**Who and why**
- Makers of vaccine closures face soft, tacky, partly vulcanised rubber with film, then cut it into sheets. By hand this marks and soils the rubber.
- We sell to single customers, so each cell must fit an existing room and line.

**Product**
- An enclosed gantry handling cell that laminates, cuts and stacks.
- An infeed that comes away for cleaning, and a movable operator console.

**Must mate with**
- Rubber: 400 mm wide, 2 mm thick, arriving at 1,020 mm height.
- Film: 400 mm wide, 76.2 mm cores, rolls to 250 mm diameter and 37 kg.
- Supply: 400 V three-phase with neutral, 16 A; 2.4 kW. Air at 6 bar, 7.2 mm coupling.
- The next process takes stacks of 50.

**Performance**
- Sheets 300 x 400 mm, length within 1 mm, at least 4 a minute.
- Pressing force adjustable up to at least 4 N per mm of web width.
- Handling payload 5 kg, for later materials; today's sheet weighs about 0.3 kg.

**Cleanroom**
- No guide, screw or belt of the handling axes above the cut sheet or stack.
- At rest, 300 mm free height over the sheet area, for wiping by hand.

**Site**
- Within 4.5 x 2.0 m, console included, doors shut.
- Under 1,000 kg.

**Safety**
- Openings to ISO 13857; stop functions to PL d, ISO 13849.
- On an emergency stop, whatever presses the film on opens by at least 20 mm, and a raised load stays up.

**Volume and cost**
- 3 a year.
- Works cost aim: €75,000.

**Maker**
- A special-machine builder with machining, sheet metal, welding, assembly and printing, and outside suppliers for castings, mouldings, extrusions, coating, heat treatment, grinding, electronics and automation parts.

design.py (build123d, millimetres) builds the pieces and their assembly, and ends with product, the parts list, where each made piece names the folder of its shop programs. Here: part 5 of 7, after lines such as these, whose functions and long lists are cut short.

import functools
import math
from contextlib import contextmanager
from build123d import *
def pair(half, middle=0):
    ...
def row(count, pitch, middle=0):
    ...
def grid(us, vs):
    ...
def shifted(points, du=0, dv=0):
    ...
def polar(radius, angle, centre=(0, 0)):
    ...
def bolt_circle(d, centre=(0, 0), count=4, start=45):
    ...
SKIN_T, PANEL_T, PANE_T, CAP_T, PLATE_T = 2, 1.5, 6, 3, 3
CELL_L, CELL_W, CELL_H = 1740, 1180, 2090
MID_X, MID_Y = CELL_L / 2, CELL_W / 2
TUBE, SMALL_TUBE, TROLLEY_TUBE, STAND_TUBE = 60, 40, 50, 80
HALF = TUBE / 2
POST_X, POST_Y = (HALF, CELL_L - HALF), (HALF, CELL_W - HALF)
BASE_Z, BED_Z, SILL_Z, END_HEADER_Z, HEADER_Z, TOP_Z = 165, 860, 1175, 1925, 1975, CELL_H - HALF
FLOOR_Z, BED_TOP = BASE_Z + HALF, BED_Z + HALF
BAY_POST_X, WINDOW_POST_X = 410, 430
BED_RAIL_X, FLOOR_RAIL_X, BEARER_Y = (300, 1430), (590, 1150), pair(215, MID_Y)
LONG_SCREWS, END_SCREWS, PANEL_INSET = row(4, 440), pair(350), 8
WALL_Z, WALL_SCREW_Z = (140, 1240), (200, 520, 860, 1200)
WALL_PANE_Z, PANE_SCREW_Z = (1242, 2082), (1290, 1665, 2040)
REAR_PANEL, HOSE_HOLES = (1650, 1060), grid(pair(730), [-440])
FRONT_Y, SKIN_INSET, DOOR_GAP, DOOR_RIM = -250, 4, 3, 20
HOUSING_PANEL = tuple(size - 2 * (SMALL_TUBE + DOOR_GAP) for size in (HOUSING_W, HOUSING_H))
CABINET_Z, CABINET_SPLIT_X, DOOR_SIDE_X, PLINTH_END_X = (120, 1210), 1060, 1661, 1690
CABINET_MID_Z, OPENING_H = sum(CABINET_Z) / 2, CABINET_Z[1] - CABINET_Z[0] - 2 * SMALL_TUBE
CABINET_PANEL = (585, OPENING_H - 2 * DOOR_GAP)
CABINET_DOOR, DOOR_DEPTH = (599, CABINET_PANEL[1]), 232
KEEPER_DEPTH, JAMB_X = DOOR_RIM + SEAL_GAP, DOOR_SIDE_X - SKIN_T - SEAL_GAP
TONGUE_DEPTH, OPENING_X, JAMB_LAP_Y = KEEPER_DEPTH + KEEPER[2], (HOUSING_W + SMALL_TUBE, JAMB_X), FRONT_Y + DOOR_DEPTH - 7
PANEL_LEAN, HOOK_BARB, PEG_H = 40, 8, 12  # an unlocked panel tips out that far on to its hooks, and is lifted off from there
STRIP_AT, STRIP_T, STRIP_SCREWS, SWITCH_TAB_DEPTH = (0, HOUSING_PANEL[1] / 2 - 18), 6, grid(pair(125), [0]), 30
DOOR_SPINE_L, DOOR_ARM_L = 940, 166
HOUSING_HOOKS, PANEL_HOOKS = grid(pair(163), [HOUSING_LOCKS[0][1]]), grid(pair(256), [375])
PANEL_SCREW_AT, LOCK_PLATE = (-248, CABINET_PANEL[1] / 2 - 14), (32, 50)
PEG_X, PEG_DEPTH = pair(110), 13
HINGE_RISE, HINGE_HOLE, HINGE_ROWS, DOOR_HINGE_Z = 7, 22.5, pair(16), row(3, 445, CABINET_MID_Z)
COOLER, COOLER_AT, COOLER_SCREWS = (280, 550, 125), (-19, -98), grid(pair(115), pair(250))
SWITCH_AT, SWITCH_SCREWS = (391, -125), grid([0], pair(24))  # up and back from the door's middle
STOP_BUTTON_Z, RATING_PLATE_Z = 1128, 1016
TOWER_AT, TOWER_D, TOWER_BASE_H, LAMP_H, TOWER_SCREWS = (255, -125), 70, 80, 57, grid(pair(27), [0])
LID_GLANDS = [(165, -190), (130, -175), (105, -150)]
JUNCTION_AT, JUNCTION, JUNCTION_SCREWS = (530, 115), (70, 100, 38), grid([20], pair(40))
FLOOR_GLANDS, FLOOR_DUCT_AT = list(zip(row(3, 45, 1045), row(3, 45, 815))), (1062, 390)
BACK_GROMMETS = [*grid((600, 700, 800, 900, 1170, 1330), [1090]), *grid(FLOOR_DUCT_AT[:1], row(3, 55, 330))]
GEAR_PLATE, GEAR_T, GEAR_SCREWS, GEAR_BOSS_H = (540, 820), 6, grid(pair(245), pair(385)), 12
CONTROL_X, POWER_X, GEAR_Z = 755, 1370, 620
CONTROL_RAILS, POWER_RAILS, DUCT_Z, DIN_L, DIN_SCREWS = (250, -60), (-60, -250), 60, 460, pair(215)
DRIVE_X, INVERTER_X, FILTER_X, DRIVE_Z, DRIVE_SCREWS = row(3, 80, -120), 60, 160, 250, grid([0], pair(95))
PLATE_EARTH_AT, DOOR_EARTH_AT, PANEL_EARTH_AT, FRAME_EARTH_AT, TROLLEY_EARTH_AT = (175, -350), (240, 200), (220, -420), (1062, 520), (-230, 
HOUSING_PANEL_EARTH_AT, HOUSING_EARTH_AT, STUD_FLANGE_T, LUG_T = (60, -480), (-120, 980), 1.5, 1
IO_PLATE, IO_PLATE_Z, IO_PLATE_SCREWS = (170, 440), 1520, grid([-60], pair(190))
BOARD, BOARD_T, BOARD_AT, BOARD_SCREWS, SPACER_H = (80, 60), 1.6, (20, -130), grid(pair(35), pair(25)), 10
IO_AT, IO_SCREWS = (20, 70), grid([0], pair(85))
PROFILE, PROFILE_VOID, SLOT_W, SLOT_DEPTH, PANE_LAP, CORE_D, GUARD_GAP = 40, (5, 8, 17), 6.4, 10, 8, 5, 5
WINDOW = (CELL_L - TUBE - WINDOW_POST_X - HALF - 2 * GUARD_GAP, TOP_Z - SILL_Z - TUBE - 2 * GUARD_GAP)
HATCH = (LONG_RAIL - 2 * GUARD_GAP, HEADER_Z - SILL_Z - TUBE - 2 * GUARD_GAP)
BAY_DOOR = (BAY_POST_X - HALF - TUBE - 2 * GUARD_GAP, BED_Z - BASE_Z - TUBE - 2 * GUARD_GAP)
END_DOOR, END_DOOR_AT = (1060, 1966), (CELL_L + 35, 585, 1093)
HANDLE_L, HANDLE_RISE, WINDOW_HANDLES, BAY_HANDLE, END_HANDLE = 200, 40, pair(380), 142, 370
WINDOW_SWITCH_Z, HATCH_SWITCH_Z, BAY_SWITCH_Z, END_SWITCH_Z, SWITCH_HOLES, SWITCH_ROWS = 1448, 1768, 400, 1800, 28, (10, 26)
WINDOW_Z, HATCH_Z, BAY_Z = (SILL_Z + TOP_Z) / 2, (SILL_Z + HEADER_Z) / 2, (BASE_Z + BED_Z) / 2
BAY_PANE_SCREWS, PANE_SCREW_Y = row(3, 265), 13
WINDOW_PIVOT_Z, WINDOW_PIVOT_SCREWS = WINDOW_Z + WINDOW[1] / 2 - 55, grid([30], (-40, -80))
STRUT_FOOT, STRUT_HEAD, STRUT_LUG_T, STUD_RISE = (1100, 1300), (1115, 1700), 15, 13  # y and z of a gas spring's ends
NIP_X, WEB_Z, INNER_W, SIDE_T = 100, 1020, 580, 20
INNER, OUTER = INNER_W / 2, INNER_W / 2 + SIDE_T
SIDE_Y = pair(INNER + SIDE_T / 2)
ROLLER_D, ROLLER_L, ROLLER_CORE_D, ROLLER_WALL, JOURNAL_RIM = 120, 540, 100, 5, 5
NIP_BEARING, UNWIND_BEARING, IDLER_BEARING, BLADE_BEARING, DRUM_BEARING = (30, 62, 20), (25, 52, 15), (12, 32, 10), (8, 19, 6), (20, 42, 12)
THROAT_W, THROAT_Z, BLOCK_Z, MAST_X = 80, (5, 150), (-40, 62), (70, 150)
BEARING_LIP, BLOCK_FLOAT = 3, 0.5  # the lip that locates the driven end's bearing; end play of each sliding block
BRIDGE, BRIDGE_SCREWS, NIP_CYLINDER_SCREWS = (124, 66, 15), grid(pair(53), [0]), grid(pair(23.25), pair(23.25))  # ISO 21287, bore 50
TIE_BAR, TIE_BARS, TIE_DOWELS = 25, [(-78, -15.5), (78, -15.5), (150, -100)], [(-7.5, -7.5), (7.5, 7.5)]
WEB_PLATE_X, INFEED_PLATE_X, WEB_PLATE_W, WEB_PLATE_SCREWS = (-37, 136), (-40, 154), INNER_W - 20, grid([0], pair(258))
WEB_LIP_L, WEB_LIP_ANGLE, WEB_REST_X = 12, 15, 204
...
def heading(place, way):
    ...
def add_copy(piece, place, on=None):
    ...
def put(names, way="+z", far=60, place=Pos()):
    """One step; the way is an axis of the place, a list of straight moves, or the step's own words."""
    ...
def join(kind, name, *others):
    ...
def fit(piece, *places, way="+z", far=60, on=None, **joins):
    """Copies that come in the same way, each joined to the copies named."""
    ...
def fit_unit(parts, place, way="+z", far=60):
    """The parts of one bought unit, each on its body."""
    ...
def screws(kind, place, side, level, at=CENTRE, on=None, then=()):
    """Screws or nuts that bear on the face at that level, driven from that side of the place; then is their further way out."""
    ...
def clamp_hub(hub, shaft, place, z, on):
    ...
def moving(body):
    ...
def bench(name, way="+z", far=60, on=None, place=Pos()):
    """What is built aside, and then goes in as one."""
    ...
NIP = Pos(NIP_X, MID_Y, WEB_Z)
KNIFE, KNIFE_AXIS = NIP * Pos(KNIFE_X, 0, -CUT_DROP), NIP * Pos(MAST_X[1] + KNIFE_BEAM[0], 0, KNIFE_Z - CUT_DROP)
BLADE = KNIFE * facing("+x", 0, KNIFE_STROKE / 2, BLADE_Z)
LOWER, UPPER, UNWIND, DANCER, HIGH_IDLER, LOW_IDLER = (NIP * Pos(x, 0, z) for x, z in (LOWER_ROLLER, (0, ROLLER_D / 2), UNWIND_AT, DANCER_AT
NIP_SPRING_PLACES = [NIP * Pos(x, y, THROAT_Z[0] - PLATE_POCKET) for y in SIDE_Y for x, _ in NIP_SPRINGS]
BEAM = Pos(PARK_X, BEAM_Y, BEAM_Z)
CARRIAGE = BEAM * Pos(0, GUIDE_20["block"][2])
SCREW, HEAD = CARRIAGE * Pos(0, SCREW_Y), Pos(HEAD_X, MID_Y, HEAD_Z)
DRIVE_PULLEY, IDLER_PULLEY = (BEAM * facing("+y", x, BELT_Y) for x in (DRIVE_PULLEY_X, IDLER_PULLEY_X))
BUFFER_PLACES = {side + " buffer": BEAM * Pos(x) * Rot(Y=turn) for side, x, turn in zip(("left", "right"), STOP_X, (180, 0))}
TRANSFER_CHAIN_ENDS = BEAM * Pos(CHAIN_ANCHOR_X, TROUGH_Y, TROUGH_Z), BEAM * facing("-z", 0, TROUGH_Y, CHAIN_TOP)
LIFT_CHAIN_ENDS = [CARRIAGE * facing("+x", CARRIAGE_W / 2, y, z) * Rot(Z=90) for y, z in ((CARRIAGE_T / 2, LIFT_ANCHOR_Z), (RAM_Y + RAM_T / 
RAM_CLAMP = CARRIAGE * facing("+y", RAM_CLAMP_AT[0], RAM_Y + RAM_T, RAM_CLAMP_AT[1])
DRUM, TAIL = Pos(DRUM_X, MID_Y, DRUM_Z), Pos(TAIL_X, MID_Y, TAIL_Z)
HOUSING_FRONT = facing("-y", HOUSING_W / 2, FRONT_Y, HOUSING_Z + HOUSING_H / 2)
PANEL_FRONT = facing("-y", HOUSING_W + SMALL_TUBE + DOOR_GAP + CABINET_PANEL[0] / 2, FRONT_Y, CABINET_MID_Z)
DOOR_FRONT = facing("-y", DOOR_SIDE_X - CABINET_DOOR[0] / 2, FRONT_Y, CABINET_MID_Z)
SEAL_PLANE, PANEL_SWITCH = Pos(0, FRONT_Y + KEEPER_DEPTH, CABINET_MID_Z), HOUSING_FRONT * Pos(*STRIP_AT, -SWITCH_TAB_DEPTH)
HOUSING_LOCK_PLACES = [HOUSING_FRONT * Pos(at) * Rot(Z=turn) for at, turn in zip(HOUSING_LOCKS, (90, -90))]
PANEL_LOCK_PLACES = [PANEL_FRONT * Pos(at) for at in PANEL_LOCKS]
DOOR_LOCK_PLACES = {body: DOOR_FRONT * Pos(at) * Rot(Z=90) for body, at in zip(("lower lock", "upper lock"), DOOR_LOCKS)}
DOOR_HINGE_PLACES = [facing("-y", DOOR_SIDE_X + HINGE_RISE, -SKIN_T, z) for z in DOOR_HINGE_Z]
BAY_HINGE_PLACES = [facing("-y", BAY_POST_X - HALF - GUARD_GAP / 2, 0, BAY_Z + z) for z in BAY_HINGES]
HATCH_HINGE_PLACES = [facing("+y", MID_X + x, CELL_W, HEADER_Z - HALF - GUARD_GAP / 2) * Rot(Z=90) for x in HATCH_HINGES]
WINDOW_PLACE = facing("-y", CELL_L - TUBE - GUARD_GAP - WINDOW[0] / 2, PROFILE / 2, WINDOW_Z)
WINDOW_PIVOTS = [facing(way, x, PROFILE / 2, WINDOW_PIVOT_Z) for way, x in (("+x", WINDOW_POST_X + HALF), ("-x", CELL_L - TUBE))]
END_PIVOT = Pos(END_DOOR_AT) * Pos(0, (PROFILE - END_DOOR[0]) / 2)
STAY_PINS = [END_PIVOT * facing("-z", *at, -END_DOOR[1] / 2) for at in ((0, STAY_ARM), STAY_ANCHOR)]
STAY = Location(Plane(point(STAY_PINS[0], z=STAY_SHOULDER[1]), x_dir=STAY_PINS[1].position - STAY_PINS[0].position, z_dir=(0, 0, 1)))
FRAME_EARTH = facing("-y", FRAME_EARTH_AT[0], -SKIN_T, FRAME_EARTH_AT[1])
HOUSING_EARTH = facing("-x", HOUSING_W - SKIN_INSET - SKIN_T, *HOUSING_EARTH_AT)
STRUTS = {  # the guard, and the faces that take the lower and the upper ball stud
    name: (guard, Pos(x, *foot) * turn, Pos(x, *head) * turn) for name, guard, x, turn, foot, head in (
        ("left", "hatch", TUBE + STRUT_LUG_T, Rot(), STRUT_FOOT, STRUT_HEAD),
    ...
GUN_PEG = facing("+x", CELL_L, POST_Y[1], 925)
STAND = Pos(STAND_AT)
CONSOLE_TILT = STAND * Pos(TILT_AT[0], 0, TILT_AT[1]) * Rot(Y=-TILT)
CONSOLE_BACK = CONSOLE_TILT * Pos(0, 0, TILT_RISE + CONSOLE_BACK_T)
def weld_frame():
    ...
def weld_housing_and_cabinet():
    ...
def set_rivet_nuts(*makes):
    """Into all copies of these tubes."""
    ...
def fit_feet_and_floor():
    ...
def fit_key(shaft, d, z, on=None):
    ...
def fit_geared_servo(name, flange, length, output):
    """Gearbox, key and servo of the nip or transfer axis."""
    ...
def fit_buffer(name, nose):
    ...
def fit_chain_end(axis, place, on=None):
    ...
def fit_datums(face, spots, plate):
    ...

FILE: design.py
def fit_transfer():
    drive = BEAM * Pos(DRIVE_PULLEY_X)
    flange, pulley_place = drive * facing("+y", y=-DRIVE_BLOCK_T) * Rot(Z=45), DRIVE_PULLEY * Rot(Z=45)
    with bench("transfer axis", "+y", 1300):
        fit_datums(BEAM, TRANSFER_DATUMS, fit("Transfer beam", BEAM))
        for z in RAIL_Z:
            rail = BEAM * facing("+y", TRANSFER_STROKE / 2, 0, z)
            fit("Transfer rail", rail)
            screws("Cap screw M5x20", rail, "+z", GUIDE_20["seat"], grid(TRANSFER_RAIL_SCREWS, [0]))
            for x in BLOCK_X[::-1]:
                fit("Transfer block", BEAM * facing("+y", x, 0, z), way="+x", far=200, on="carriage")
        for name, nose in BUFFER_PLACES.items():
            fit_buffer(name, nose)
        with bench("chain trough", "-y"):
            trough = fit("Chain trough", BEAM * Pos(0, TROUGH_Y, TROUGH_Z))
            fit("Trough strap", *[BEAM * Pos(x, -BEAM_T) for x in TROUGH_STRAP_X], way="-y", weld=trough)
            fit_chain_end("Transfer", TRANSFER_CHAIN_ENDS[0])
            screws("Nut M5", TRANSFER_CHAIN_ENDS[0], "-z", -SKIN_T, TRANSFER_CHAIN["holes"])
        screws("Button screw M4x10", BEAM, "-y", -BEAM_T - TROUGH_STRAP[1], grid(TROUGH_STRAP_X, TROUGH_SCREW_Z))
        fit("Drive block", drive, way="+y")
        screws("Cap screw M8x40", BEAM, "+x", BEAM_X[1] + 20, BEAM_END_SCREWS)
        with bench("transfer drive", "-y", 100):
            fit_geared_servo("Transfer", flange, TRANSFER_GEARBOX_L, "drive pulley")
            clamp_hub(*fit("Drive pulley", pulley_place, on="drive pulley"), "Transfer gearbox output-1", pulley_place, PULLEY_HUB, "drive pulley")
        for at in bolt_circle(100, start=0):
            screws("Cap screw M6x25", flange, "-z", -GEARBOX_FLANGE[1], [at])
    screws("Cap screw M8x16", BEAM, "+y", BEAM_WALL - BEAM_T, grid([x - PARK_X for x in BED_RAIL_X], BEAM_SCREW_Z), then=[(0, CELL_W, 0)])
    for x in LIMIT_X:
        place = BEAM * Pos(x, 0, BEAM_H / 2)
        fit("Limit switch", place)
        screws("Cap screw M4x30", place, "+z", 22, LIMIT_SCREWS)
    fit_unit({"Eccentric sleeve": None, "Idler pulley": "idler pulley"}, IDLER_PULLEY)
    screws("Cap screw M8x45", IDLER_PULLEY, "+z", 16, [(0, TAKE_UP)])
    fit("Transfer belt", BEAM * Pos(0, BELT_Y), way={"in_place": "wound"})
    with moving("carriage"):
        fit("Belt clamp", BEAM, way="+y")
        with bench("carriage plate", far=700):
            fit_datums(CARRIAGE * Pos(0, CARRIAGE_T), LIFT_DATUMS, fit("Carriage plate", CARRIAGE))
            fit("Limit flag", CARRIAGE * Pos(Z=FLAG_Z), way="-y")
            screws("Cap screw M5x20", CARRIAGE * Pos(Z=FLAG_Z), "+y", CARRIAGE_SEAT, FLAG_SCREWS)
        screws("Cap screw M5x20", CARRIAGE, "+y", CARRIAGE_SEAT, CARRIAGE_SCREWS)
        screws("Cap screw M5x25", CARRIAGE, "+y", CARRIAGE_SEAT, BELT_CLAMP_SCREWS)


def fit_lift():
    nut, hubs, motor = (SCREW * Pos(Z=z) for z in (NUT_TOP - NUT_FLANGE_T, CARRIAGE_Z[0] + 3, CARRIAGE_Z[0] - MOTOR_PLATE_T))
    with moving("carriage"):
        for x in LIFT_RAIL_X:
            rail = CARRIAGE * facing("+y", x, CARRIAGE_T, LIFT_RAIL_Z) * Rot(Z=90)
            fit("Lift rail", rail, far=30)
            screws("Cap screw M4x20", rail, "+z", GUIDE_15["seat"], grid(LIFT_RAIL_SCREWS, [0]), then=[(0, 20, 0), (0, 0, CELL_H)])
            for z in row(2, LIFT_BLOCK_PITCH, LIFT_BLOCKS_Z - LIFT_RAIL_Z):
                fit("Lift block", rail * Pos(z), way="+x", far=200, on="ram")
        with bench("ball screw", [(0, 30, 0), (0, 0, 600)]):
            screw, _ = add_copy("Ball screw", SCREW, "lift rotor"), add_copy("Ball nut", nut, "ram")
            put([screw, "Ball nut-1"])
            fit("Nut block", nut, way="-z", far=520, on="ram")
            screws("Cap screw M5x20", nut, "+z", NUT_FLANGE_T, NUT_SCREWS, "ram")
            for kind, z, ring, way in (("Fixed", FIXED_SUPPORT_Z, FIXED_SUPPORT_Z + FIXED_SUPPORT_T, "-z"), ("Floating", FLOATING_SUPPORT_Z, FLOATING_SUPPORT_Z - RING_T, "+z")):
                with bench(kind + " support", way, 80):
                    housing, race = fit_unit({kind + " support": None, kind + " support race": "lift rotor"}, SCREW * Pos(Z=z))
                    fit("Buffer ring", SCREW * Pos(Z=ring), way="+z" if ring > z else "-z", glue=[housing])
                join("press", race, screw)
            fit("Screw locknut", SCREW * Pos(Z=FIXED_SUPPORT_Z), way="-z", on="lift rotor")
            coupling, = fit("Lift coupling", hubs, way="-z", on="lift rotor")
            clamp_hub(coupling, screw, hubs, LIFT_HUBS[1], "lift rotor")
        screws("Cap screw M6x50", SCREW, "+y", 8, SUPPORT_SCREWS, then=[(0, 200, 0), (0, 0, CELL_H)])
        with bench("lift motor", [(0, 0, -40), (0, 1000, 0)]):
            fit("Motor plate", motor)
            fit_chain_end("Transfer", TRANSFER_CHAIN_ENDS[1])
            shaft = fit_unit({"Lift servo": None, "Lift servo rotor": "lift rotor"}, motor * Rot(Z=180), "-z")[1]
            screws("Cap screw M5x16", motor, "-z", -SERVO_FLANGE_T, bolt_circle(SMALL_SERVO[2]))
        screws("Cap screw M6x25", motor, "-z", 0, MOTOR_PLATE_SCREWS)
        clamp_hub(coupling, shaft, hubs, LIFT_HUBS[0], "lift rotor")
    with moving("ram"):
        packers = [CARRIAGE * Pos(x, RAM_Y, LIFT_BLOCKS_Z) for x in LIFT_RAIL_X]
        fit("Ram packer", *packers, way="+y")
        fit("Lift ram", CARRIAGE * Pos(0, RAM_Y), way="+y")
        for packer in packers:
            screws("Cap screw M4x35", packer, "+y", RAM_SEAT, PACKER_SCREWS, then=[(0, 100, 0), (0, 0, CELL_H)])
        screws("Cap screw M6x30", nut, "+y", RAM_Y + RAM_T - SCREW_Y, NUT_BLOCK_SCREWS)
        fit("Cable guide", RAM_CLAMP)
        screws("Cap screw M4x16", RAM_CLAMP, "+z", 9, CABLE_CLAMP_SCREWS)
    for place, body in zip(LIFT_CHAIN_ENDS, ("carriage", "ram")):
        fit_chain_end("Lift", place, body)


def fit_vacuum_head():
    box, lid, mount_y = HEAD * Pos(Z=BOX_Z), HEAD * Pos(Z=BOX_Z + BOX_T), BOX_FRONT + RAM_T / 2
    fit("Dowel 6x24", *[box * Pos(x, mount_y, -11) for x in HEAD_DOWEL_X], on="ram", press=["Lift ram-1"])
    with bench("vacuum head", on="ram"):
        fit("Vacuum box", box)
        fit("Saddle gasket", *[lid * Pos(RESERVOIR_X, y) for y in SADDLE_Y])
        with bench("reservoir"):
            axis, saddles = lid * Pos(RESERVOIR_X, 0, GASKET_FITTED + RESERVOIR_RISE), [lid * Pos(RESERVOIR_X, y, GASKET_FITTED) for y in SADDLE_Y]
            tube = fit("Reservoir tube", axis)
            for way, y in zip(("-y", "+y"), RESERVOIR_Y):
                fit("Reservoir end", axis * facing(way, y=y), weld=tube)  # TIG, gas tight
            fit("Reservoir saddle", *saddles, way="-z", weld=tube)
            fit("Vacuum elbow", *[saddle * facing("+x", SADDLE[0] / 2, 0, SADDLE_PORT_Z) * Rot(Z=-90) for saddle in saddles])
        screws("Button screw M5x12", box, "-z", CHAMBER_DEPTH, [screw for y in SADDLE_Y for screw in shifted(SADDLE_SCREWS, RESERVOIR_X, y)])
        fit("Vacuum gasket", HEAD * Pos(Z=FACE[2]), way="-z")
        fit("Suction face", HEAD, way="-z")
        screws("Countersunk screw M4x16", HEAD, "-z", 0, FACE_SCREWS)
        fit("Suction mat", HEAD, way="-z", glue=["Suction face-1"])
        fit("Vacuum elbow", lid * Pos(ELBOW_AT) * Rot(Z=180))
        fit("Vacuum valve", lid * Pos(VACUUM_VALVE_AT))
        screws("Button screw M4x12", lid * Pos(VACUUM_VALVE_AT), "+z", 6, EJECTOR_SCREWS)
        fit("Ejector", lid * Pos(EJECTOR_AT))
        screws("Button screw M4x16", lid * Pos(EJECTOR_AT), "+z", 6, EJECTOR_SCREWS)
    screws("Cap screw M8x40", box, "+z", BOX_T, grid(HEAD_SCREW_X, [mount_y]), "ram")


def weld_roller(kind, axis, shoulders, driven_end=None):
    """A roller or drum with its two journals; gives them."""
    tube = fit(kind + " tube", axis * facing("+y") if kind == "Drum" else axis)
    journals = [fit(kind + (" drive journal" if k == driven_end else " journal"), end, weld=tube)[0] for k, end in enumerate(shoulders)]
    if kind == "Roller":
        fit("Roller cover", axis, way="+y", far=ROLLER_L + 100, glue=tube + journals)
    return journals


def press_bearings(bearing, carrier, shoulders, journals):
    """The carrier holds the outer rings."""
    for end, journal_copy in zip(shoulders, journals):
        join("press", fit_unit({bearing + " inner": None, bearing + " outer": carrier}, end)[0], journal_copy)


def fit_roller(kind, axis, half, bearing, carrier, driven_end=None):
    shoulders = both_ends(axis, half)
    press_bearings(bearing, carrier, shoulders, weld_roller(kind, axis, shoulders, driven_end))


def fit_idler(body, axis, kind="Idler", way="+y"):
    """A free roller on two bearings; their inner rings slide on a fixed axle, between its sleeves."""
    with bench(body, way):
        fit(kind + " axle", axis)
        roller, = fit("Idler roller", axis * facing("+y"), far=INNER_W, on=body)
        for end in both_ends(axis, IDLER_L / 2):
            _, outer = fit_unit({"Idler bearing inner": None, "Idler bearing outer": body}, end * Pos(Z=-IDLER_BEARING[2]))
            join("press", outer, roller)
            fit(kind + " sleeve", end)


def fit_set_bolt(size, length, mouth, height):
    """A bolt whose head stands out by that height, locked by its nut."""
    screws(f"Nut M{size}", mouth, "+z", 0)
    screws(f"Hex bolt M{size}x{length}", mouth, "+z", height - BOLT_HEAD_H[size])


def fit_dancer():
    with bench("dancer", "+y", on="dancer"):
        shaft = fit("Dancer shaft", DANCER)
        for y, turn in zip(pair(DANCER_INNER + ARM_T / 2), (0, 180)):
            arm = fit("Dancer arm", DANCER * Pos(0, y) * Rot(X=turn), way="-y")
            fit("Cross pin", DANCER * Pos(0, y, -12), press=arm + shaft)
        fit_idler("dancer roller", DANCER * Pos(DANCER_ARM), "Dancer", "+z")
        fit("Dancer weight", DANCER * Pos(DANCER_WEIGHT_ARM))
        for end in (*both_ends(DANCER * Pos(DANCER_ARM), DANCER_INNER), *both_ends(DANCER * Pos(DANCER_WEIGHT_ARM), DANCER_INNER)):
            screws("Countersunk screw M6x20", end, "+z", ARM_T)
        for end, plate in zip(both_ends(DANCER, INNER), ("Front", "Rear")):
            fit("Dancer bush", end * Rot(X=180), way="-z", on="frame", press=[plate + " side plate-1"])


def fit_knife():
    with bench("anvil", "+x", 100):
        fit("Anvil beam", KNIFE)
        fit("Anvil", KNIFE)
        screws("Cap screw M4x16", KNIFE, "+z", -4.5, ANVIL_SCREWS)
    fit("Web plate rest", NIP * Pos(WEB_REST_X), way="+y", far=ANVIL_BEAM_L)
    screws("Cap screw M8x40", KNIFE, "+z", ANVIL_BEAM_Z[1], ANVIL_BEAM_SCREWS)
    screws("Cap screw M5x20", NIP * Pos(WEB_REST_X), "+z", TIE_BARS[1][1] + TIE_BAR / 2 + SKIN_T, WEB_PLATE_SCREWS)
    for rod in CLAMP_RODS:
        fit_unit({"Clamp cylinder": None, "Clamp piston": "clamp bar"}, KNIFE * facing("-z", *rod, ANVIL_BEAM_Z[0]))
        screws("Cap screw M4x55", KNIFE * Pos(rod), "-z", ANVIL_BEAM_Z[0] - 47, CLAMP_SCREWS)
    fit("Clamp bar", KNIFE * Pos(CLAMP_RODS[0][0], 0, CLAMP_Z), on="clamp bar")
    screws("Cap screw M6x30", KNIFE, "+z", CLAMP_Z + CLAMP_BAR[2], CLAMP_RODS, "clamp bar")
    beam, slider = KNIFE_AXIS * Pos(-KNIFE_BEAM[0]), KNIFE_AXIS * Pos(0, KNIFE_STROKE / 2)
    fit("Knife beam", beam, way="+x", far=120)
    screws("Cap screw M8x25", beam, "+x", 11, KNIFE_BEAM_SCREWS)
    put([add_copy("Knife cylinder", KNIFE_AXIS), add_copy("Knife slider", slider, "knife")], "+x", 100)
    screws("Cap screw M5x50", KNIFE_AXIS, "+x", RODLESS_H, RODLESS_FRONT)
    screws("Cap screw M5x70", KNIFE_AXIS, "+x", RODLESS_H, RODLESS_REAR)
    screws("Washer M5", beam, "-x", 0, RODLESS_REAR)
    screws("Nut M5", beam, "-x", -WASHER[5][2], RODLESS_REAR)
    with moving("knife"):
        with bench("blade holder", "+x"):
            holder, = fit("Blade holder", slider * Pos(SLIDER_H))
            back = BLADE_BEARINGS_Z[0]
            for z in (back + BLADE_BEARING[2], back):
                join("press", fit_unit({"Blade bearing inner": "blade", "Blade bearing outer": None}, BLADE * Pos(Z=z), "-z")[1], holder)
            fit("Blade hub", BLADE, on="blade")
            screws("Washer M5", BLADE, "-z", back, on="blade")
            screws("Button screw M5x8", BLADE, "-z", back - WASHER[5][2], on="blade")
        screws("Cap screw M5x25", slider, "+x", SLIDER_H + 14, SLIDER_SCREWS)
        fit("Blade guard", BLADE * Pos(Z=HOLDER_FACE))
        screws("Button screw M5x16", BLADE, "+z", HOLDER_FACE + BLADE_GUARD_T, BLADE_GUARD_SCREWS)
    with moving("blade"):
        fit("Blade", BLADE)
        fit("Blade spacer", BLADE * Pos(Z=BLADE_T))
        fit("Blade spring", BLADE)
        fit("Large washer", BLADE * Pos(Z=BLADE_POST))
        screws("Button screw M5x8", BLADE, "+z", BLADE_POST + 1.2)


def fit_web_plate(piece, bar, turn, lift=()):
    place = NIP * Pos(bar[0], 0, bar[1] + TIE_BAR / 2) * Rot(Z=turn)
    fit(piece, place, way=[*lift, [200 * c for c in heading(place, "+x")]])
    screws("Button screw M5x10", place, "+z", SKIN_T, WEB_PLATE_SCREWS)


def fit_nip_drive():
    lantern = both_ends(LOWER, OUTER)[0]
    fit_key(lantern, SHAFT_D, BEARING_LIP + ROLLER_TAIL_L / 2, "lower roller")
    fit("Gearbox lantern", lantern)
    coupling, = fit("Nip coupling", lantern * Pos(Z=NIP_COUPLING_Z), far=80, on="lower roller")
    with bench("nip drive", "-y"):
        fit_geared_servo("Nip", lantern * Pos(Z=LANTERN_L) * Rot(Y=180), NIP_GEARBOX_L, "lower roller")
    screws("Cap screw M6x100", lantern, "+z", LANTERN_L + GEARBOX_FLANGE[1], GEARBOX_SCREWS)
    for shaft, z in zip(("Roller drive journal-1", "Nip gearbox output-1"), NIP_HUBS):
        clamp_hub(coupling, shaft, lantern * Pos(Z=NIP_COUPLING_Z), z, "lower roller")


def fit_nip():
    with bench("nip module", [(0, 0, 60), (120, 80, 0), (0, 0, 1200)]):
        front, rib = fit("Front side plate", NIP * Pos(0, SIDE_Y[0])), NIP * Pos(MAST_RIB_AT[0], -OUTER, MAST_RIB_AT[1])
        fit("Mast rib", rib, way="-y")
        screws("Cap screw M6x35", rib, "+y", SIDE_T, MAST_RIB_SCREWS)
        fit("Stop pin", *[NIP * facing("+y", x, -INNER - 12, z) for x, z in DANCER_STOPS], press=front)
        for k, (x, z) in enumerate(TIE_BARS, 1):
            with bench(f"tie bar {k}", "+y"):
                bar = fit("Tie bar", NIP * Pos(x, 0, z))
                for dowels in zip(*[both_ends(NIP * Pos(x + u, 0, z + v), INNER - 9) for u, v in TIE_DOWELS]):
                    fit("Dowel 4x16", *dowels, far=20, press=bar)
        screws("Cap screw M8x35", NIP, "-y", -OUTER, TIE_BARS)
        with moving("lower roller"):
            shoulders = both_ends(LOWER, INNER + BEARING_LIP)[0], both_ends(LOWER, INNER)[1]
            with bench("lower roller", "+y"):
                journals = weld_roller("Roller", LOWER, shoulders, driven_end=0)
                press_bearings("Nip bearing", "frame", shoulders[1:], journals[1:])
            press_bearings("Nip bearing", "frame", shoulders[:1], journals[:1])
        fit_web_plate("Web plate", TIE_BARS[1], 0, [(0, 0, 6)])
        fit_idler("high idler", HIGH_IDLER)
        fit_idler("low idler", LOW_IDLER)
        screws("Cap screw M6x30", NIP, "-y", -OUTER, IDLERS)
        fit_dancer()
        fit("Rear side plate", NIP * Pos(0, SIDE_Y[1]), way="+y")
        screws("Cap screw M8x35", NIP, "+y", OUTER, TIE_BARS)
        screws("Cap screw M6x30", NIP, "+y", OUTER, IDLERS)
        sensor, cap = both_ends(DANCER, OUTER)[0], both_ends(LOWER, OUTER)[1]
        fit_unit({"Angle sensor": None, "Angle sensor hub": "dancer"}, sensor)
        screws("Set screw M4x4", sensor, "+y", AXLE_D / 2 + 4, [(0, ANGLE_HUB_L - 4)], "dancer")
        screws("Button screw M4x12", sensor, "+z", 4, ANGLE_SENSOR_SCREWS)
        fit("Bearing cap", cap)
        screws("Cap screw M6x25", cap, "+z", 10, BEARING_CAP_SCREWS)
        for y in SIDE_Y:
            fit_set_bolt(8, 25, NIP * Pos(0, y, THROAT_Z[0]), ROLLER_D / 2 + BLOCK_Z[0] - THROAT_Z[0])
        fit("Nip spring", *NIP_SPRING_PLACES, far=170)
        with bench("upper roller", far=200, on="upper roller"):
            fit_roller("Roller", UPPER, INNER, "Nip bearing", "nip slide")
            for end in both_ends(UPPER, INNER):
                fit("Bearing block", end, on="nip slide")
        for y in SIDE_Y:
            bridge = NIP * Pos(0, y, THROAT_Z[1])
            fit("Cylinder bridge", bridge)
            screws("Cap screw M8x25", bridge, "+z", 11, BRIDGE_SCREWS)
            fit_unit({"Nip cylinder": None, "Nip piston": "nip slide"}, bridge * Pos(Z=BRIDGE[2]), far=70)
            screws("Cap screw M6x80", bridge, "+z", BRIDGE[2] + 70, NIP_CYLINDER_SCREWS)
        fit_knife()
        fit_nip_drive()
    for x in NIP_LUG_X:
        axis = Pos(NIP_X + x, MID_Y, BED_TOP + NIP_LUG_HOLE)
        fit("Nip shim", *[axis * Pos(0, y) for y in pair(OUTER + NIP_SHIM_T / 2)], way="-x" if x < 0 else "+x")
        for lug in both_ends(axis, OUTER + NIP_SHIM_T + NIP_LUG[1]):
            screws("Washer M10", lug, "+z", 0)
            screws("Cap screw M10x30", lug, "+z", WASHER[10][2])
    fit_web_plate("Infeed plate", TIE_BARS[0], 180)


def fit_unwind():
    seat, width = both_ends(UNWIND, OUTER)[0], UNWIND_BEARING[2]
    rings = {"Unwind bearing inner": "unwind", "Unwind bearing outer": None}
    fit("Unwind housing", seat)
    screws("Cap screw M6x35", seat, "-z", -SIDE_T, UNWIND_SCREWS)
    inner = fit_unit(rings, seat, far=100)[:1]
    fit("Unwind outer spacer", seat * Pos(Z=width), far=100)
    fit("Unwind inner spacer", seat * Pos(Z=width), far=100, on="unwind")
    inner += fit_unit(rings, seat * Pos(Z=width + UNWIND_SPACER_L))[:1]
    with moving("unwind"):
        with bench("unwind shaft", "-z", 180, place=seat):
            shaft, bladder = fit_unit({"Unwind shaft": None, "Unwind bladder": None}, seat)
            stop = both_ends(UNWIND, SHEET[1] / 2)[0]
            fit("Core stop", stop, far=270)
            screws("Set screw M6x12", stop, "+y", AIR_SHAFT_D / 2 + 12, [(0, CORE_STOP[1] / 2)])
        join("press", shaft, *inner)
        fit("Unwind locknut", seat * Pos(Z=2 * width + UNWIND_SPACER_L), far=80)
        fit_key(seat, SHAFT_D, 118)
        fit("Film roll", UNWIND, way="+y", far=480, press=[bladder])  # slid on loose and gripped when the bladder is blown up
    fit_unit({"Unwind brake": None, "Unwind brake rotor": "unwind"}, seat * Pos(Z=UNWIND_HOUSING[1]), far=80)
    screws("Cap screw M6x70", seat, "+z", UNWIND_HOUSING[1] + BRAKE_L, UNWIND_SCREWS)


def fit_deck():
    bearers, place = Pos(DECK_MID_X, MID_Y, BED_TOP), Pos(DECK_MID_X, MID_Y, BED_TOP + DECK_RISE)
    screws("Threaded rod M5x35", bearers, "+z", 27, DECK_STUDS)
    for level in (0, DECK_RISE - WASHER[5][2] - NUT_H[5]):
        fit("Nut M5", *[bearers * Pos(*at, level) for at in DECK_STUDS])
    screws("Washer M5", place, "+z", -WASHER[5][2], DECK_STUDS)
    with bench("deck", far=200):
        deck, pins = fit("Deck", place), shifted(STACK_PINS, *STACK_AT)
        fit("Stack pin", *[place * Pos(*at, DECK_H) for at in pins])
        screws("Nut M5", place, "-z", DECK_H - SKIN_T, pins)
        switch = place * facing("+y", STACK_SWITCH_AT[0], DECK_W / 2, STACK_SWITCH_AT[1])  # sees the tray only when that is down on its pins
        fit("Limit switch", switch)
        screws("Cap screw M4x30", switch, "+z", 22, LIMIT_SCREWS)
        screws("Nut M4", switch, "-z", -SKIN_T, LIMIT_SCREWS)
    screws("Washer M5", place, "+z", SKIN_T, DECK_STUDS)
    screws("Nut M5", place, "+z", SKIN_T + WASHER[5][2], DECK_STUDS)
    fit("Stack tray", place * facing("-z", *STACK_AT, DECK_H), way="-z", rests=deck)
    fit("Rubber sheet", Pos(SHEET_X, MID_Y, DECK_Z + SHEET[2]), way="+x", rests=deck)
    fit("Scrap bin", Pos(234, 420, FLOOR_Z + PANEL_T), way="+y", far=1100, rests=["Floor panel-1"])


RAIL_DEVICES = {
    (CONTROL_X, CONTROL_RAILS[0]): [("Power supply", -160), ("Controller", -15), ("Safety controller", 145)],
    (CONTROL_X, CONTROL_RAILS[1]): [("Terminal strip", 0)],
    (POWER_X, POWER_RAILS[0]): [("Contactor", -120), ("Contactor", -60), ("Circuit breaker", 80), ("Control breaker", 160)],
    (POWER_X, POWER_RAILS[1]): [("Terminal strip", 80)],
}


def fit_earth_lug(name, face, fastener="Nut M5"):
    """On a stud's flange under a nut, or on a bare plate under a screw."""
    seat = face * Pos(Z=STUD_FLANGE_T * (fastener == "Nut M5"))
    EARTH_LUGS[name], = fit("Earth lug", seat)
    fit("Lock washer", seat * Pos(Z=LUG_T))
    screws(fastener, seat, "+z", LUG_T + 0.6)


def fit_earth(face, sheet):
    """The stud is welded on before coating, and masked."""
    fit("Earth stud", face, weld=sheet)
    fit_earth_lug(sheet[0], face)


def fit_switchgear():
    fit("Grommet", *[facing("-y", x, -SKIN_T, z) for x, z in BACK_GROMMETS], snap=["Cabinet back-1"])
    fit_earth_lug("Cabinet back-1", FRAME_EARTH)
    fit_earth_lug("Housing side-1", HOUSING_EARTH)
    plates = {x: facing("-y", x, -SKIN_T - GEAR_BOSS_H - GEAR_T, GEAR_Z) for x in (CONTROL_X, POWER_X)}
    for piece, plate in zip(("Control plate", "Power plate"), plates.values()):
        with bench(piece, [(0, -40, 0), (POWER_X - plate.position.X, -20, 0), (0, -240, 0)]):
            fit_earth_lug(*fit(piece, plate), plate * Pos(PLATE_EARTH_AT), "Button screw M5x8")
        screws("Cap screw M8x16", plate, "+z", 0, GEAR_SCREWS)
        fit("Wiring duct", plate * Pos(0, DUCT_Z), far=300)
        screws("Button screw M5x8", plate, "+z", 2, grid(DIN_SCREWS, [DUCT_Z]))
    for (x, height), devices in RAIL_DEVICES.items():
        rail = fit("Mounting rail", plates[x] * Pos(0, height), far=300)
        screws("Button screw M5x8", plates[x], "+z", 1, grid(DIN_SCREWS, [height]))
        for piece, along in devices:
            fit(piece, plates[x] * Pos(along, height), far=300, clamp=rail)
    for piece, x in zip(3 * ["Servo drive"] + ["Inverter", "Mains filter"], (*DRIVE_X, INVERTER_X, FILTER_X)):
        fit(piece, plates[POWER_X] * Pos(x, DRIVE_Z), far=300)
        screws("Button screw M5x10", plates[POWER_X] * Pos(x, DRIVE_Z), "+z", 3, DRIVE_SCREWS)
    glands = [facing("-z", *at, FLOOR_Z) for at in FLOOR_GLANDS]
    fit("Large gland", *glands)
    fit("Large gland nut", *glands, way="-z", far=20)
    plate = facing("-x", WINDOW_POST_X - HALF - GEAR_T, HALF + IO_PLATE_SCREWS[0][0], IO_PLATE_Z)
    with bench("interface plate", "-x"):
        fit("Interface plate", plate)
        fit("Field module", plate * Pos(IO_AT))
        screws("Button screw M5x10", plate * Pos(IO_AT), "+z", 4, IO_SCREWS)
        fit("Board spacer", *[plate * Pos(at) for at in shifted(BOARD_SCREWS, *BOARD_AT)])
        fit("Brake board", plate * Pos(*BOARD_AT, SPACER_H))
        screws("Cap screw M3x6", plate * Pos(BOARD_AT), "+z", SPACER_H + BOARD_T, BOARD_SCREWS)
    screws("Button screw M5x16", plate, "+z", 0, IO_PLATE_SCREWS, then=[(-60, 0, 0), (0, -350, 0)])


STOP_BUTTON_PARTS = {"Stop button body": None, "Stop button head": None}

def fit_skins():
    roof, rear = Pos(MID_X, MID_Y, CELL_H), facing("+y", MID_X, CELL_W, (BASE_Z + SILL_Z) / 2)
    fit("Roof", roof)
    screws("Button screw M5x10", roof, "+z", PANEL_T, grid(LONG_SCREWS, pair(MID_Y - HALF)) + grid(pair(MID_X - HALF), END_SCREWS))
    junction = Pos(*JUNCTION_AT, CELL_H + PANEL_T)
    fit("Junction box", junction)
    screws("Cap screw M5x16", junction, "+z", 6, JUNCTION_SCREWS)
    screws("Nut M5", junction, "-z", -PANEL_T, JUNCTION_SCREWS)
    with bench("rear panel", place=rear):
        fit("Rear panel", rear)
        fit("Small gland", *[rear * Pos(*at, PANEL_T) for at in HOSE_HOLES])
        fit("Small gland nut", *[rear * Pos(*at, SKIN_T) for at in HOSE_HOLES], way="-z")
    screws("Button screw M5x10", rear, "+z", PANEL_T, grid(LONG_SCREWS, pair((SILL_Z - BASE_Z) / 2)))
    for piece, kind, t, heights in (("End wall", "Button screw M5x10", PANEL_T, WALL_SCREW_Z), ("End wall pane", "Button screw M5x16", PANE_T, PANE_SCREW_Z)):
        fit(piece, Pos(0, MID_Y), way="-x", far=150)
        screws(kind, Pos(), "-x", -t, grid(POST_Y, heights))
    tower = Pos(*TOWER_AT, CELL_H - SKIN_INSET)
    stack = [add_copy("Tower base", tower), add_copy("Tower buzzer", tower * Pos(Z=TOWER_BASE_H + 4 * LAMP_H))]
    for k, colour in enumerate(("Blue", "Green", "Amber", "Red")):
        stack += [add_copy(piece, tower * Pos(Z=TOWER_BASE_H + k * LAMP_H)) for piece in (colour + " lamp", "Tower ring")]
    put(stack)
    screws("Button screw M5x12", tower, "-z", -SKIN_T, TOWER_SCREWS)
    fit("Small grommet", tower * facing("-z", z=-SKIN_T), press=["Housing top-1"])
    fit("Small grommet", facing("-x", CELL_L - TUBE, HALF, STOP_BUTTON_Z), press=["Front right post-1"])
    glands = [Pos(*at, CELL_H - SKIN_INSET) for at in LID_GLANDS]
    fit("Small gland", *glands)
    fit("Small gland nut", *glands, way="-z")
    fit_unit(STOP_BUTTON_PARTS, facing("+x", CELL_L, HALF, STOP_BUTTON_Z))
    fit("Rating plate", facing("+x", CELL_L, HALF, RATING_PLATE_Z), glue=["Front right post-1"])
    fit("Blow gun", Pos(point(GUN_PEG, 0, -3.5, 64)), way=[(0, 0, 3.5), (40, 0, 0)], rests=["Gun peg-1"])


def fit_lock(place, on=None, kind="Lock"):
    fit_unit({kind + " housing": None, kind + " insert": on}, place)
    fit("Lock nut", place, way="-z", far=30)


def fit_tongue(place, on=None, then=()):
    fit("Lock tongue", place, way=[(0, 20, 0), *then], on=on)
    screws("Button screw M5x10", place, "-z", -TONGUE_DEPTH - 3, on=on, then=then)


def fit_hinges(places, body, fold=0, lengths=(12, 12)):
    for place in places:
        leaf = place * Pos(Z=HINGE_RISE) * Rot(Y=fold) * Pos(Z=-HINGE_RISE)
        put([add_copy("Hinge frame leaf", place), add_copy("Hinge door leaf", leaf, body)], far=30, place=place)
        screws(f"Button screw M5x{lengths[0]}", place, "+z", 4, grid([HINGE_HOLE], HINGE_ROWS))
        screws(f"Button screw M5x{lengths[1]}", leaf, "+z", 4, grid([-HINGE_HOLE], HINGE_ROWS), body)


def fit_panel_target():
    strip = HOUSING_FRONT * facing("-z", *STRIP_AT, -SKIN_T)
    fit("Target strip", strip)
    screws("Button screw M5x8", strip, "-z", -SKIN_T, STRIP_SCREWS)
    fit("Switch target", strip * Pos(Z=STRIP_T))
    screws("Button screw M4x10", strip, "+z", STRIP_T + 6, grid(pair(SWITCH_HOLES), [0]))


def fit_fronts():
    fit("Jamb seal", Pos(JAMB_X, 0, CABINET_MID_Z), way="+x", glue=["Cabinet jamb-1"])
    fit("Front seal", SEAL_PLANE, way="-y", glue=["Seal rail-1", "Seal rail-2", "Seal stile-1", "Cabinet mullion-1"])
    fit("Panel switch", PANEL_SWITCH)
    screws("Button screw M4x12", PANEL_SWITCH, "+z", 6, grid(pair(SWITCH_HOLES), [0]))
    for piece, face, size, locks, hooks, earth_at in (("Housing panel", HOUSING_FRONT, HOUSING_PANEL, HOUSING_LOCK_PLACES, HOUSING_HOOKS, HOUSING_PANEL_EARTH_AT),
                                                      ("Cabinet panel", PANEL_FRONT, CABINET_PANEL, PANEL_LOCK_PLACES, PANEL_HOOKS, PANEL_EARTH_AT)):
        tilted_in = {"turn": {"at": point(face, 0, -size[1] / 2, 5 - PEG_DEPTH), "axis": [1, 0, 0], "angle": 2}, "path": [(0, 0, PEG_H + 2), (0, -150, 0)]}
        with bench(piece, tilted_in):
            panel = fit(piece, face)
            fit("Panel hook", *[face * Pos(at) for at in hooks], way="-z", weld=panel)
            fit_earth(face * Pos(*earth_at, -SKIN_T) * Rot(Y=180), panel)
            if piece == "Housing panel":  # it opens into the cell, and so is interlocked like a guard
                fit_panel_target()
            else:
                screws("Button screw M5x8", face, "+z", 0, [PANEL_SCREW_AT])
                screws("Nut M5", face, "-z", -SKIN_T, [PANEL_SCREW_AT])
            for lock in locks:
                fit_lock(lock)
    for lock, inward in zip(HOUSING_LOCK_PLACES, (60, -60)):
        fit_tongue(lock, then=[(inward, 0, -200), (0, 1500, 0)])
    for lock in PANEL_LOCK_PLACES:
        fit_tongue(lock, then=[(0, 0, -30), (600, 0, 0), (0, -400, 0)])
    side = DOOR_FRONT * facing("+x", CABINET_DOOR[0] / 2)
    with bench("cabinet door", [(16, 0, 0), (0, -300, 0)], on="cabinet door"):
        door = fit("Cabinet door", DOOR_FRONT)
        fit("Weld nut", *[Pos(point(hinge, -HINGE_RISE - SKIN_T, v, HINGE_RISE + HINGE_HOLE)) * facing("-x") for hinge in DOOR_HINGE_PLACES for v in HINGE_ROWS], weld=door)
        corner = Pos(DOOR_SIDE_X - SKIN_T - SMALL_TUBE / 2, FRONT_Y + SKIN_T + SMALL_TUBE / 2, CABINET_MID_Z)
        spine = fit("Door spine", corner, way="-x", weld=door)
        fit("Door arm", *[corner * Pos(0, SMALL_TUBE / 2, z) for z in pair((DOOR_SPINE_L - SMALL_TUBE) / 2)], way="-x", weld=door + spine)
        fit_earth(DOOR_FRONT * Pos(*DOOR_EARTH_AT, -SKIN_T) * Rot(Y=180), door)
        fit_unit({"Cooler cover": None, "Cooler chassis": None}, DOOR_FRONT * Pos(COOLER_AT))
        screws("Button screw M6x12", DOOR_FRONT * Pos(COOLER_AT), "-z", -SKIN_T, COOLER_SCREWS)
        switch = side * Pos(SWITCH_AT) * Rot(Z=90)
        fit("Main switch", switch, way="-z")
        fit("Main switch handle", switch)
        screws("Cap screw M4x20", switch, "+z", 10, SWITCH_SCREWS)
        for body, lock in DOOR_LOCK_PLACES.items():
            fit_lock(lock, body, "Door lock")
            fit_tongue(lock, body)
    fit_hinges(DOOR_HINGE_PLACES, "cabinet door", 90, (16, 10))


def fit_guard(name, size, place, rails, handles, switch):
    """A pane in four profiles; handles and the switch's target are (side, distance along that profile)."""
    bars = {side: place * Rot(Z=90 * k) * Pos(0, (PROFILE - size[1 - k % 2]) / 2) for k, side in enumerate(("bottom", "right", "top", "left"))}
    fit(f"{name} {rails[0]}", bars["bottom"])
    fit(f"{name} pane", place, way="+y")
    fit(f"{name} {rails[1]}", bars["top"], way="-y")
    for side in ("left", "right"):
        fit(f"{name} {side} stile", bars[side], way="-y")
    through, length = (("bottom", "top"), size[0]) if size == WINDOW else (("left", "right"), size[1])
    for side in through:
        screws("Cap screw M6x50", bars[side], "-y", 9 - PROFILE / 2, grid(pair((length - PROFILE) / 2), [0]))
    for side in bars if size == BAY_DOOR else ():
        screws("Set screw M4x16", bars[side], "+z", PANE_T / 2 + 16, grid(BAY_PANE_SCREWS if side in through else [0], [PANE_SCREW_Y]))
    for side, along in handles:
        grip = bars[side] * Pos(along, 0, PROFILE / 2)
        put([add_copy("Handle tube", grip), add_copy("Handle end", grip), add_copy("Handle end", grip * Rot(Z=180))], place=grip)
        screws("Cap screw M5x50", grip, "-z", -PROFILE, grid(pair(HANDLE_L / 2), [0]))
    target = bars[switch[0]] * facing("-z", switch[1], 0, -PROFILE / 2)
    fit("Switch target", target)
    screws("Button screw M4x12", target, "+z", 6, grid(pair(SWITCH_HOLES), [0]))


def fit_guard_switch(at, jamb, inward, hole_row=0):
    place = Location(Plane(at, x_dir=WAYS[inward].cross(WAYS[jamb]), z_dir=WAYS[jamb]))
    fit("Guard switch", place)
    screws("Button screw M4x16", place, "+z", 6, grid(pair(SWITCH_HOLES), [SWITCH_ROWS[hole_row]]))


def strut_balls(name):
    """The middles of a gas spring's lower and upper ball, each looking down along it."""
    foot, head = (Vector(point(face, STUD_RISE)) for face in STRUTS[name][1:])
    return [Location(Plane(at, x_dir=(1, 0, 0), z_dir=foot - head)) for at in (foot, head)]


def fit_strut_brackets(guard):
    for head in [head for on, _, head in STRUTS.values() if on == guard]:
        fit("Strut bracket", head, way="-y")
        screws("Button screw M5x12", head, "-y", 19, grid([10], pair(18)))


def fit_struts(guard):
    for name, (on, foot, head) in STRUTS.items():
        if on == guard:
            low, high = strut_balls(name)
            parts = [add_copy("Ball stud", foot * facing("+x")), add_copy("Ball stud", head * facing("+x"), guard),
                     add_copy("Gas spring rod", low, name + " strut rod"), add_copy("Gas spring tube", high, name + " strut tube")]
            put(parts, [[60 * c for c in heading(foot, "+x")], [100 * c for c in heading(foot, "-y")], (CELL_L, 0, 0)])


def fit_window():
    """It swings out and up on two pins near its top, lifted by gas springs that stand behind its stiles."""
    fit("Setting block", *[Pos(WINDOW_PLACE.position.X + x, 0, SILL_Z + HALF) for x in pair(570)], glue=["Window sill-1"])
    plates = [Pos(point(pivot, z=PLATE_T / 2)) for pivot in WINDOW_PIVOTS]
    with bench("window", "-y", 300, "window"):
        fit_guard("Window", WINDOW, WINDOW_PLACE, ("bottom rail", "top rail"), grid(["bottom"], WINDOW_HANDLES), ("right", WINDOW_SWITCH_Z - WINDOW_Z))
        fit_strut_brackets("window")
        for side, pivot, plate in zip(("left", "right"), WINDOW_PIVOTS, plates):
            fit("Window bush", pivot * facing("-z", z=GUARD_GAP), press=[f"Window {side} stile-1"])
            with bench(side + " window pivot", "-z", on="frame", place=pivot):
                fit("Window pin", pivot, weld=fit("Window pivot plate", plate))  # plug welded from behind, and dressed
    for plate, way, level in zip(plates, ("+x", "-x"), pair(-PLATE_T / 2)):
        screws("Button screw M5x12", plate, way, level, WINDOW_PIVOT_SCREWS)
    fit_struts("window")


def fit_guards():
    fit_guard_switch((CELL_L - TUBE, PROFILE, WINDOW_SWITCH_Z), "-x", "+y")
    fit_guard_switch((TUBE, CELL_W - PROFILE, HATCH_SWITCH_Z), "+x", "-y")
    fit_guard_switch((TUBE, PROFILE, BAY_SWITCH_Z), "+x", "+y")
    fit_guard_switch((END_DOOR_AT[0] - PROFILE / 2, CELL_W - TUBE, END_SWITCH_Z), "-y", "-x", 1)
    fit_window()
    with bench("hatch", "+y", 200, "hatch"):
        fit_guard("Hatch", HATCH, facing("+y", MID_X, CELL_W - PROFILE / 2, HATCH_Z), ("bottom rail", "top rail"), [("bottom", 0)], ("right", HATCH_SWITCH_Z - HATCH_Z))
        fit_strut_brackets("hatch")
    fit_hinges(HATCH_HINGE_PLACES, "hatch")
    fit_struts("hatch")
    with bench("bay door", "-y", 300, "bay door"):
        place = facing("-y", TUBE + GUARD_GAP + BAY_DOOR[0] / 2, PROFILE / 2, BAY_Z)
        fit_guard("Bay door", BAY_DOOR, place, ("rail", "rail"), [("left", -BAY_HANDLE)], ("left", BAY_Z - BAY_SWITCH_Z))
    fit_hinges(BAY_HINGE_PLACES, "bay door")
    with bench("end door", "+x", 200, "end door"):
        fit_guard("End door", END_DOOR, facing("+x", *END_DOOR_AT), ("bottom rail", "top rail"), [("right", END_HANDLE)], ("right", END_SWITCH_Z - END_DOOR_AT[2]))
    for way, z in zip(("-z", "+z"), pair(END_DOOR[1] / 2)):
        fit("Pivot washer", END_PIVOT * facing(way, z=z), way="+x", on="end door")
        fit("Pivot screw", END_PIVOT * facing(way, z=z), on="end door")
    fit("Door stay", STAY, way="-z", far=20, on="door stay")
    for pin, body in zip(STAY_PINS, ("end door", "frame")):
        fit("Stay screw", pin, far=25, on=body)


def fit_castor(place, underside):
    screws("Nut M12", place, "-z", underside)
    fit_unit({"Castor fork": None, "Castor wheel": None}, place, "-z", 110)


def weld_trolley():
    (tail, head), lanes, half = TROLLEY_X, pair(TROLLEY_HALF_W, MID_Y), TROLLEY_TUBE / 2
    end_legs = fit("Trolley end leg", *[Pos(head, y) for y in END_LEG_Y])
    end_rails = fit("Trolley end rail", *[Pos(head, MID_Y, z) for z in TROLLEY_RAIL_Z], way="-x", weld=end_legs)
    end_sheet = Pos(head + half - SKIN_INSET, MID_Y, sum(TROLLEY_RAIL_Z) / 2)
    fit("Trolley end sheet", end_sheet, way="+x", weld=end_legs + end_rails)
    uprights, legs = fit("Trolley upright", *[Pos(head, y) for y in lanes], weld=end_rails[1:]), []
    for y in lanes:
        rails = [fit("Trolley side rail", Pos((tail + head) / 2, y, z), way="-x", weld=[rail])[0] for z, rail in zip(TROLLEY_RAIL_Z, end_rails)]
        legs += fit("Trolley leg", Pos(tail, y), way="-x", weld=rails)
    fit("Trolley cross rail", *[Pos(tail, MID_Y, z) for z in TROLLEY_RAIL_Z], way="-x", weld=legs)
    corners = grid([tail], lanes) + grid([head], END_LEG_Y)
    for at, leg in zip(corners + grid([head], lanes), legs + end_legs + uprights):
        fit("Leg cap", Pos(*at, END_LEG_TOP if leg in end_legs else LEG_TOP), weld=[leg])
    for at, leg in zip(corners, legs + end_legs):
        fit("Castor plate", Pos(*at, LEG_Z - LEG_PLATE_T), way="-z", weld=[leg])
    for k, (name, way) in enumerate((("front", "-y"), ("rear", "+y"))):
        with bench(name + " wall", way):
            place = Pos(0, pair(YOKE_HALF_W + SIDE_WALL_T / 2, MID_Y)[k])
            sheet = fit(f"Conveyor {name} wall", place, weld=[legs[k], uprights[k]])
            if name == "front":
                fit_earth(place * facing("+y", TROLLEY_EARTH_AT[0], SIDE_WALL_T / 2, TROLLEY_EARTH_AT[1]), sheet)
        fit("Docking pin", facing("+x", head + half, END_LEG_Y[k], DOCK_Z), weld=[end_legs[k]])
        fit("Latch plate", facing(way, head, k * CELL_W, DOCK_Z), weld=[end_legs[k]])
    for at in corners:
        fit_castor(Pos(at) * Rot(Z=215), LEG_Z - LEG_PLATE_T)
    screws("Button screw M5x10", end_sheet, "+x", 0, [END_SHEET_SCREW_AT])
    screws("Nut M5", end_sheet, "-x", -PANEL_T, [END_SHEET_SCREW_AT])


def fit_conveyor():
    bed = Pos(0, MID_Y, BAR_TOP)

    def fit_bar(name, y, turn):
        jack = Pos(JACK_X, MID_Y + y, TAIL_Z) * Rot(X=turn)
        fit(f"Conveyor {name} bar", bed * Pos(0, y))
        fit("Stop block", jack, way="+y")
        screws("Cap screw M5x30", jack, "+y", STOP_BLOCK[1] - 5.5, grid(STOP_BLOCK_SCREWS, [0]))
        fit_set_bolt(6, 30, jack * facing("-x", 0, JACK_RISE), JACK_X - TAIL_X - SLEEVE_D / 2)

    with bench("trolley", "-x", 200):
        weld_trolley()
        with bench("conveyor", far=250):
            fit_bar("front", -BAR_INNER, 0)
            with bench("drum", "+y", on="drum"):
                fit_roller("Drum", DRUM, BAR_INNER, "Drum bearing", "frame", driven_end=1)
            fit_idler("tail roller", TAIL, "Dancer")
            fit("Conveyor belt", bed, way="+y", far=650)
            with bench("rear bar", "+y"):
                fit_bar("rear", BAR_INNER, 180)
            for end in both_ends(TAIL, BAR_INNER):
                screws("Cap screw M6x25", end, "+z", SIDE_BAR_T)
            fit("Slider bed", bed, way="+y", far=650)
            fit("Drum cover", *[bed * Pos(Z=BED_T / 2) * Rot(X=turn) for turn in (0, 180)])
            screws("Button screw M5x12", bed, "+z", BED_T, grid((*SLIDER_BED_SCREW_X, DRUM_COVER_SCREW_X), BAR_Y))
            arm = bed * Pos(*PHOTOCELL_ARM_AT, BED_T)
            photocell = arm * facing("-x", *PHOTOCELL_AT) * Rot(Z=180)
            fit("Photocell arm", arm)
            screws("Cap screw M3x6", arm, "+z", SKIN_T, PHOTOCELL_SCREWS)
            fit("Photocell", photocell)
            screws("Cap screw M3x16", photocell, "+z", 11, PHOTOCELL_SCREWS)
            fit("Tail cover", bed, way="-x")
            screws("Button screw M5x10", bed, "+z", PANEL_T, grid([TAIL_COVER_SCREW_X], BAR_Y))
            guide_screws, guide_top = grid(SIDE_GUIDE_SCREW_X, BAR_Y), BED_T + GUIDE_PACKER_T + SIDE_GUIDE_T
            fit("Guide packer", *[bed * Pos(x, y, BED_T) * Rot(Z=180 * (y < 0)) for x, y in guide_screws])
            fit("Side guide", *[bed * Pos(Z=guide_top - SIDE_GUIDE_T / 2) * Rot(X=turn) for turn in (0, 180)])
            screws("Washer M5", bed, "+z", guide_top, guide_screws)
            screws("Cap screw M5x20", bed, "+z", guide_top + WASHER[5][2], guide_screws)
            shaft = both_ends(DRUM, BAR_INNER + SIDE_BAR_T)[1]
            gearmotor = shaft * Rot(Z=-GEARMOTOR_SLOPE)  # it hangs between the last yoke and the trolley's upright
            fit_key(shaft, DRUM_SHAFT_D, 17, "drum")
            put([add_copy("Gearmotor", gearmotor), add_copy("Gearmotor shaft", shaft, "drum")], place=shaft)
            screws("Cap screw M6x90", gearmotor, "+z", GEARMOTOR_SEAT, [polar(GEARMOTOR_CIRCLE / 2, turn) for turn in GEARMOTOR_BOLTS])
            with bench("yokes", "-z", 250):
                fit("Belly pan", Pos(0, MID_Y, YOKE_WEB[1]))
                fit("Conveyor yoke", *[Pos(x, MID_Y) for x in YOKE_X], way="-z", far=120)
                screws("Button screw M5x10", Pos(0, MID_Y), "+z", YOKE_WEB[1] + PANEL_T, grid(YOKE_X, BELLY_SCREW_Y))
            screws("Cap screw M6x50", Pos(0, MID_Y), "-z", YOKE_WEB[0], grid(YOKE_X, BAR_Y))
        for way, y in zip(("-y", "+y"), pair(YOKE_HALF_W + SIDE_WALL_T, MID_Y)):
            screws("Button screw M6x16", Pos(), way, y, grid(YOKE_X, YOKE_SCREW_Z))
        socket = facing("-y", SOCKET_X, MID_Y - YOKE_HALF_W - SIDE_WALL_T, SOCKET_Z)
        fit_unit({"Conveyor socket": None, "Conveyor plug": None}, socket)
        screws("Button screw M4x12", socket, "+z", 8, SOCKET_SCREWS)
        screws("Cap screw M4x20", socket, "+z", 21, PLUG_SCREWS)
    for way, y, turn in (("-y", 0, 0), ("+y", CELL_W, 180)):
        catch = facing(way, CATCH_X, y, DOCK_Z)
        latch = facing(way, TROLLEY_X[1], y, DOCK_Z) * Pos(Z=LATCH_PLATE[1]) * Rot(Z=turn)
        fit("Latch catch", catch)
        screws("Button screw M5x12", catch, "+z", 3, CATCH_SCREWS)
        fit_unit({"Toggle latch": None, "Latch grip": None}, latch)
        screws("Button screw M5x10", latch, "+z", 3, LATCH_SCREWS)


def fit_stand():
    with bench("console stand", "-x"):
        post_copy = fit("Stand post", STAND)
        fit("Stand base", STAND, way="-z", weld=post_copy)
        cap = fit("Stand cap", STAND * Pos(Z=STAND_TOP), weld=post_copy)
        fit("Post lug", CONSOLE_TILT * Rot(Y=TILT), weld=cap)
        back = STAND * Pos(-STAND_TUBE / 2, 0, SHELF_Z)
        shelf = fit("Shelf", back * Pos(-PLATE_T), way="-x", weld=fit("Shelf back", back, way="-x", weld=post_copy))
        fit("Shelf gusset", *[back * Pos(0, y) for y in pair(STAND_TUBE / 2 - 10)], way="-z", weld=shelf + post_copy)
        for at in STAND_CASTORS:
            fit_castor(STAND * Pos(at) * Rot(Z=-35), STAND_BASE_Z[0])
        fit("Tray", back * facing("-z", -SHELF_L / 2, 0, PLATE_T), way="-z", far=150, rests=shelf)
        sensor = STAND * facing("-y", -18, -STAND_TUBE / 2, TRAY_SENSOR_Z)
        set_rivet_nuts(make_stand_post)
        fit("Tray sensor", sensor)
        screws("Button screw M4x12", sensor, "+z", 4, grid([0], pair(27)))
        screws("Button screw M5x10", STAND, "-y", -STAND_TUBE / 2, [STAND_SCREW_AT])
        fit("Conduit clip", *[STAND * facing("+x", STAND_TUBE / 2, 0, z) for z in CLIP_Z])
        fit("Friction washer", CONSOLE_TILT * Pos(0, TILT_LUG_T / 2), way="+y")
        with bench("console", "+y"):
            plate, face = fit("Console back", CONSOLE_BACK), CONSOLE_BACK * Pos(Z=CONSOLE[2])
            fit("Console lug", CONSOLE_TILT * Pos(0, TILT_LUG_T + TILT_WASHER_T) * Rot(Y=180), weld=plate)
            for piece, at in zip(("Small gland", "Large gland"), CONSOLE_GLANDS):
                fit(piece, CONSOLE_BACK * facing("-z", *at, -CONSOLE_BACK_T))
            fit("Console terminals", CONSOLE_BACK * Pos(CONSOLE_GLANDS[1]))
            screws("Button screw M4x10", CONSOLE_BACK * Pos(CONSOLE_GLANDS[1]), "+z", 4, CONSOLE_TERMINAL_SCREWS)
            with bench("console shell", place=face):
                shell = fit("Console shell", face)
                fit("Console cleat", *[CONSOLE_BACK * Pos(0, y) for y in pair(CONSOLE_SCREWS[1][1])], way="-z", weld=shell)
                button = face * facing("+y", 0, CONSOLE[1] / 2, CONSOLE_STOP_Z)
                fit_unit(STOP_BUTTON_PARTS, button)
                fit("Stop button nut", button, way="-z")
                fit("Touch panel", face)
                screws("Nut M4", face, "-z", -PANEL_T, TOUCH_STUDS)
            screws("Button screw M5x12", CONSOLE_BACK, "-z", -CONSOLE_BACK_T, CONSOLE_SCREWS)
        fit("Clamping lever", CONSOLE_TILT * Rot(Y=TILT) * facing("+y", y=1.5 * TILT_LUG_T + TILT_WASHER_T))


def assemble():
    """Frame, trolley and stand are MAG welded, and powder coated before anything else goes on.

    Piston rods, shoulder screws and all screws of the moving axes and their drives get medium-strength threadlocker.
    Laser-cut edges that are neither chamfered nor tumbled are brushed by hand, 0.2 to 0.5, before folding and coating.
    """
    weld_frame()
    weld_housing_and_cabinet()
    fit("Gun peg", GUN_PEG, weld=["Rear right post-1"])
    set_rivet_nuts(make_front_left_post, make_rear_left_post, make_front_right_post, make_rear_right_post, make_window_post, make_bay_post,
                   make_panel_rail, make_rear_header, make_end_rail, make_deck_bearer)
    fit_feet_and_floor()
    fit_nip()
    fit_unwind()
    fit_transfer()
    fit_lift()
    fit_deck()
    fit_vacuum_head()
    fit_switchgear()
    fit_skins()
    fit_fronts()
    fit_guards()
    fit_conveyor()
    fit_stand()
    fit("Mains plug", facing("+y", 420, 1240, 32))
    fit("Air plug", facing("+y", MID_X + HOSE_HOLES[0][0], 1330, 7))


def copies(make):
    return [place * make() for place in PLACES[make.piece]]
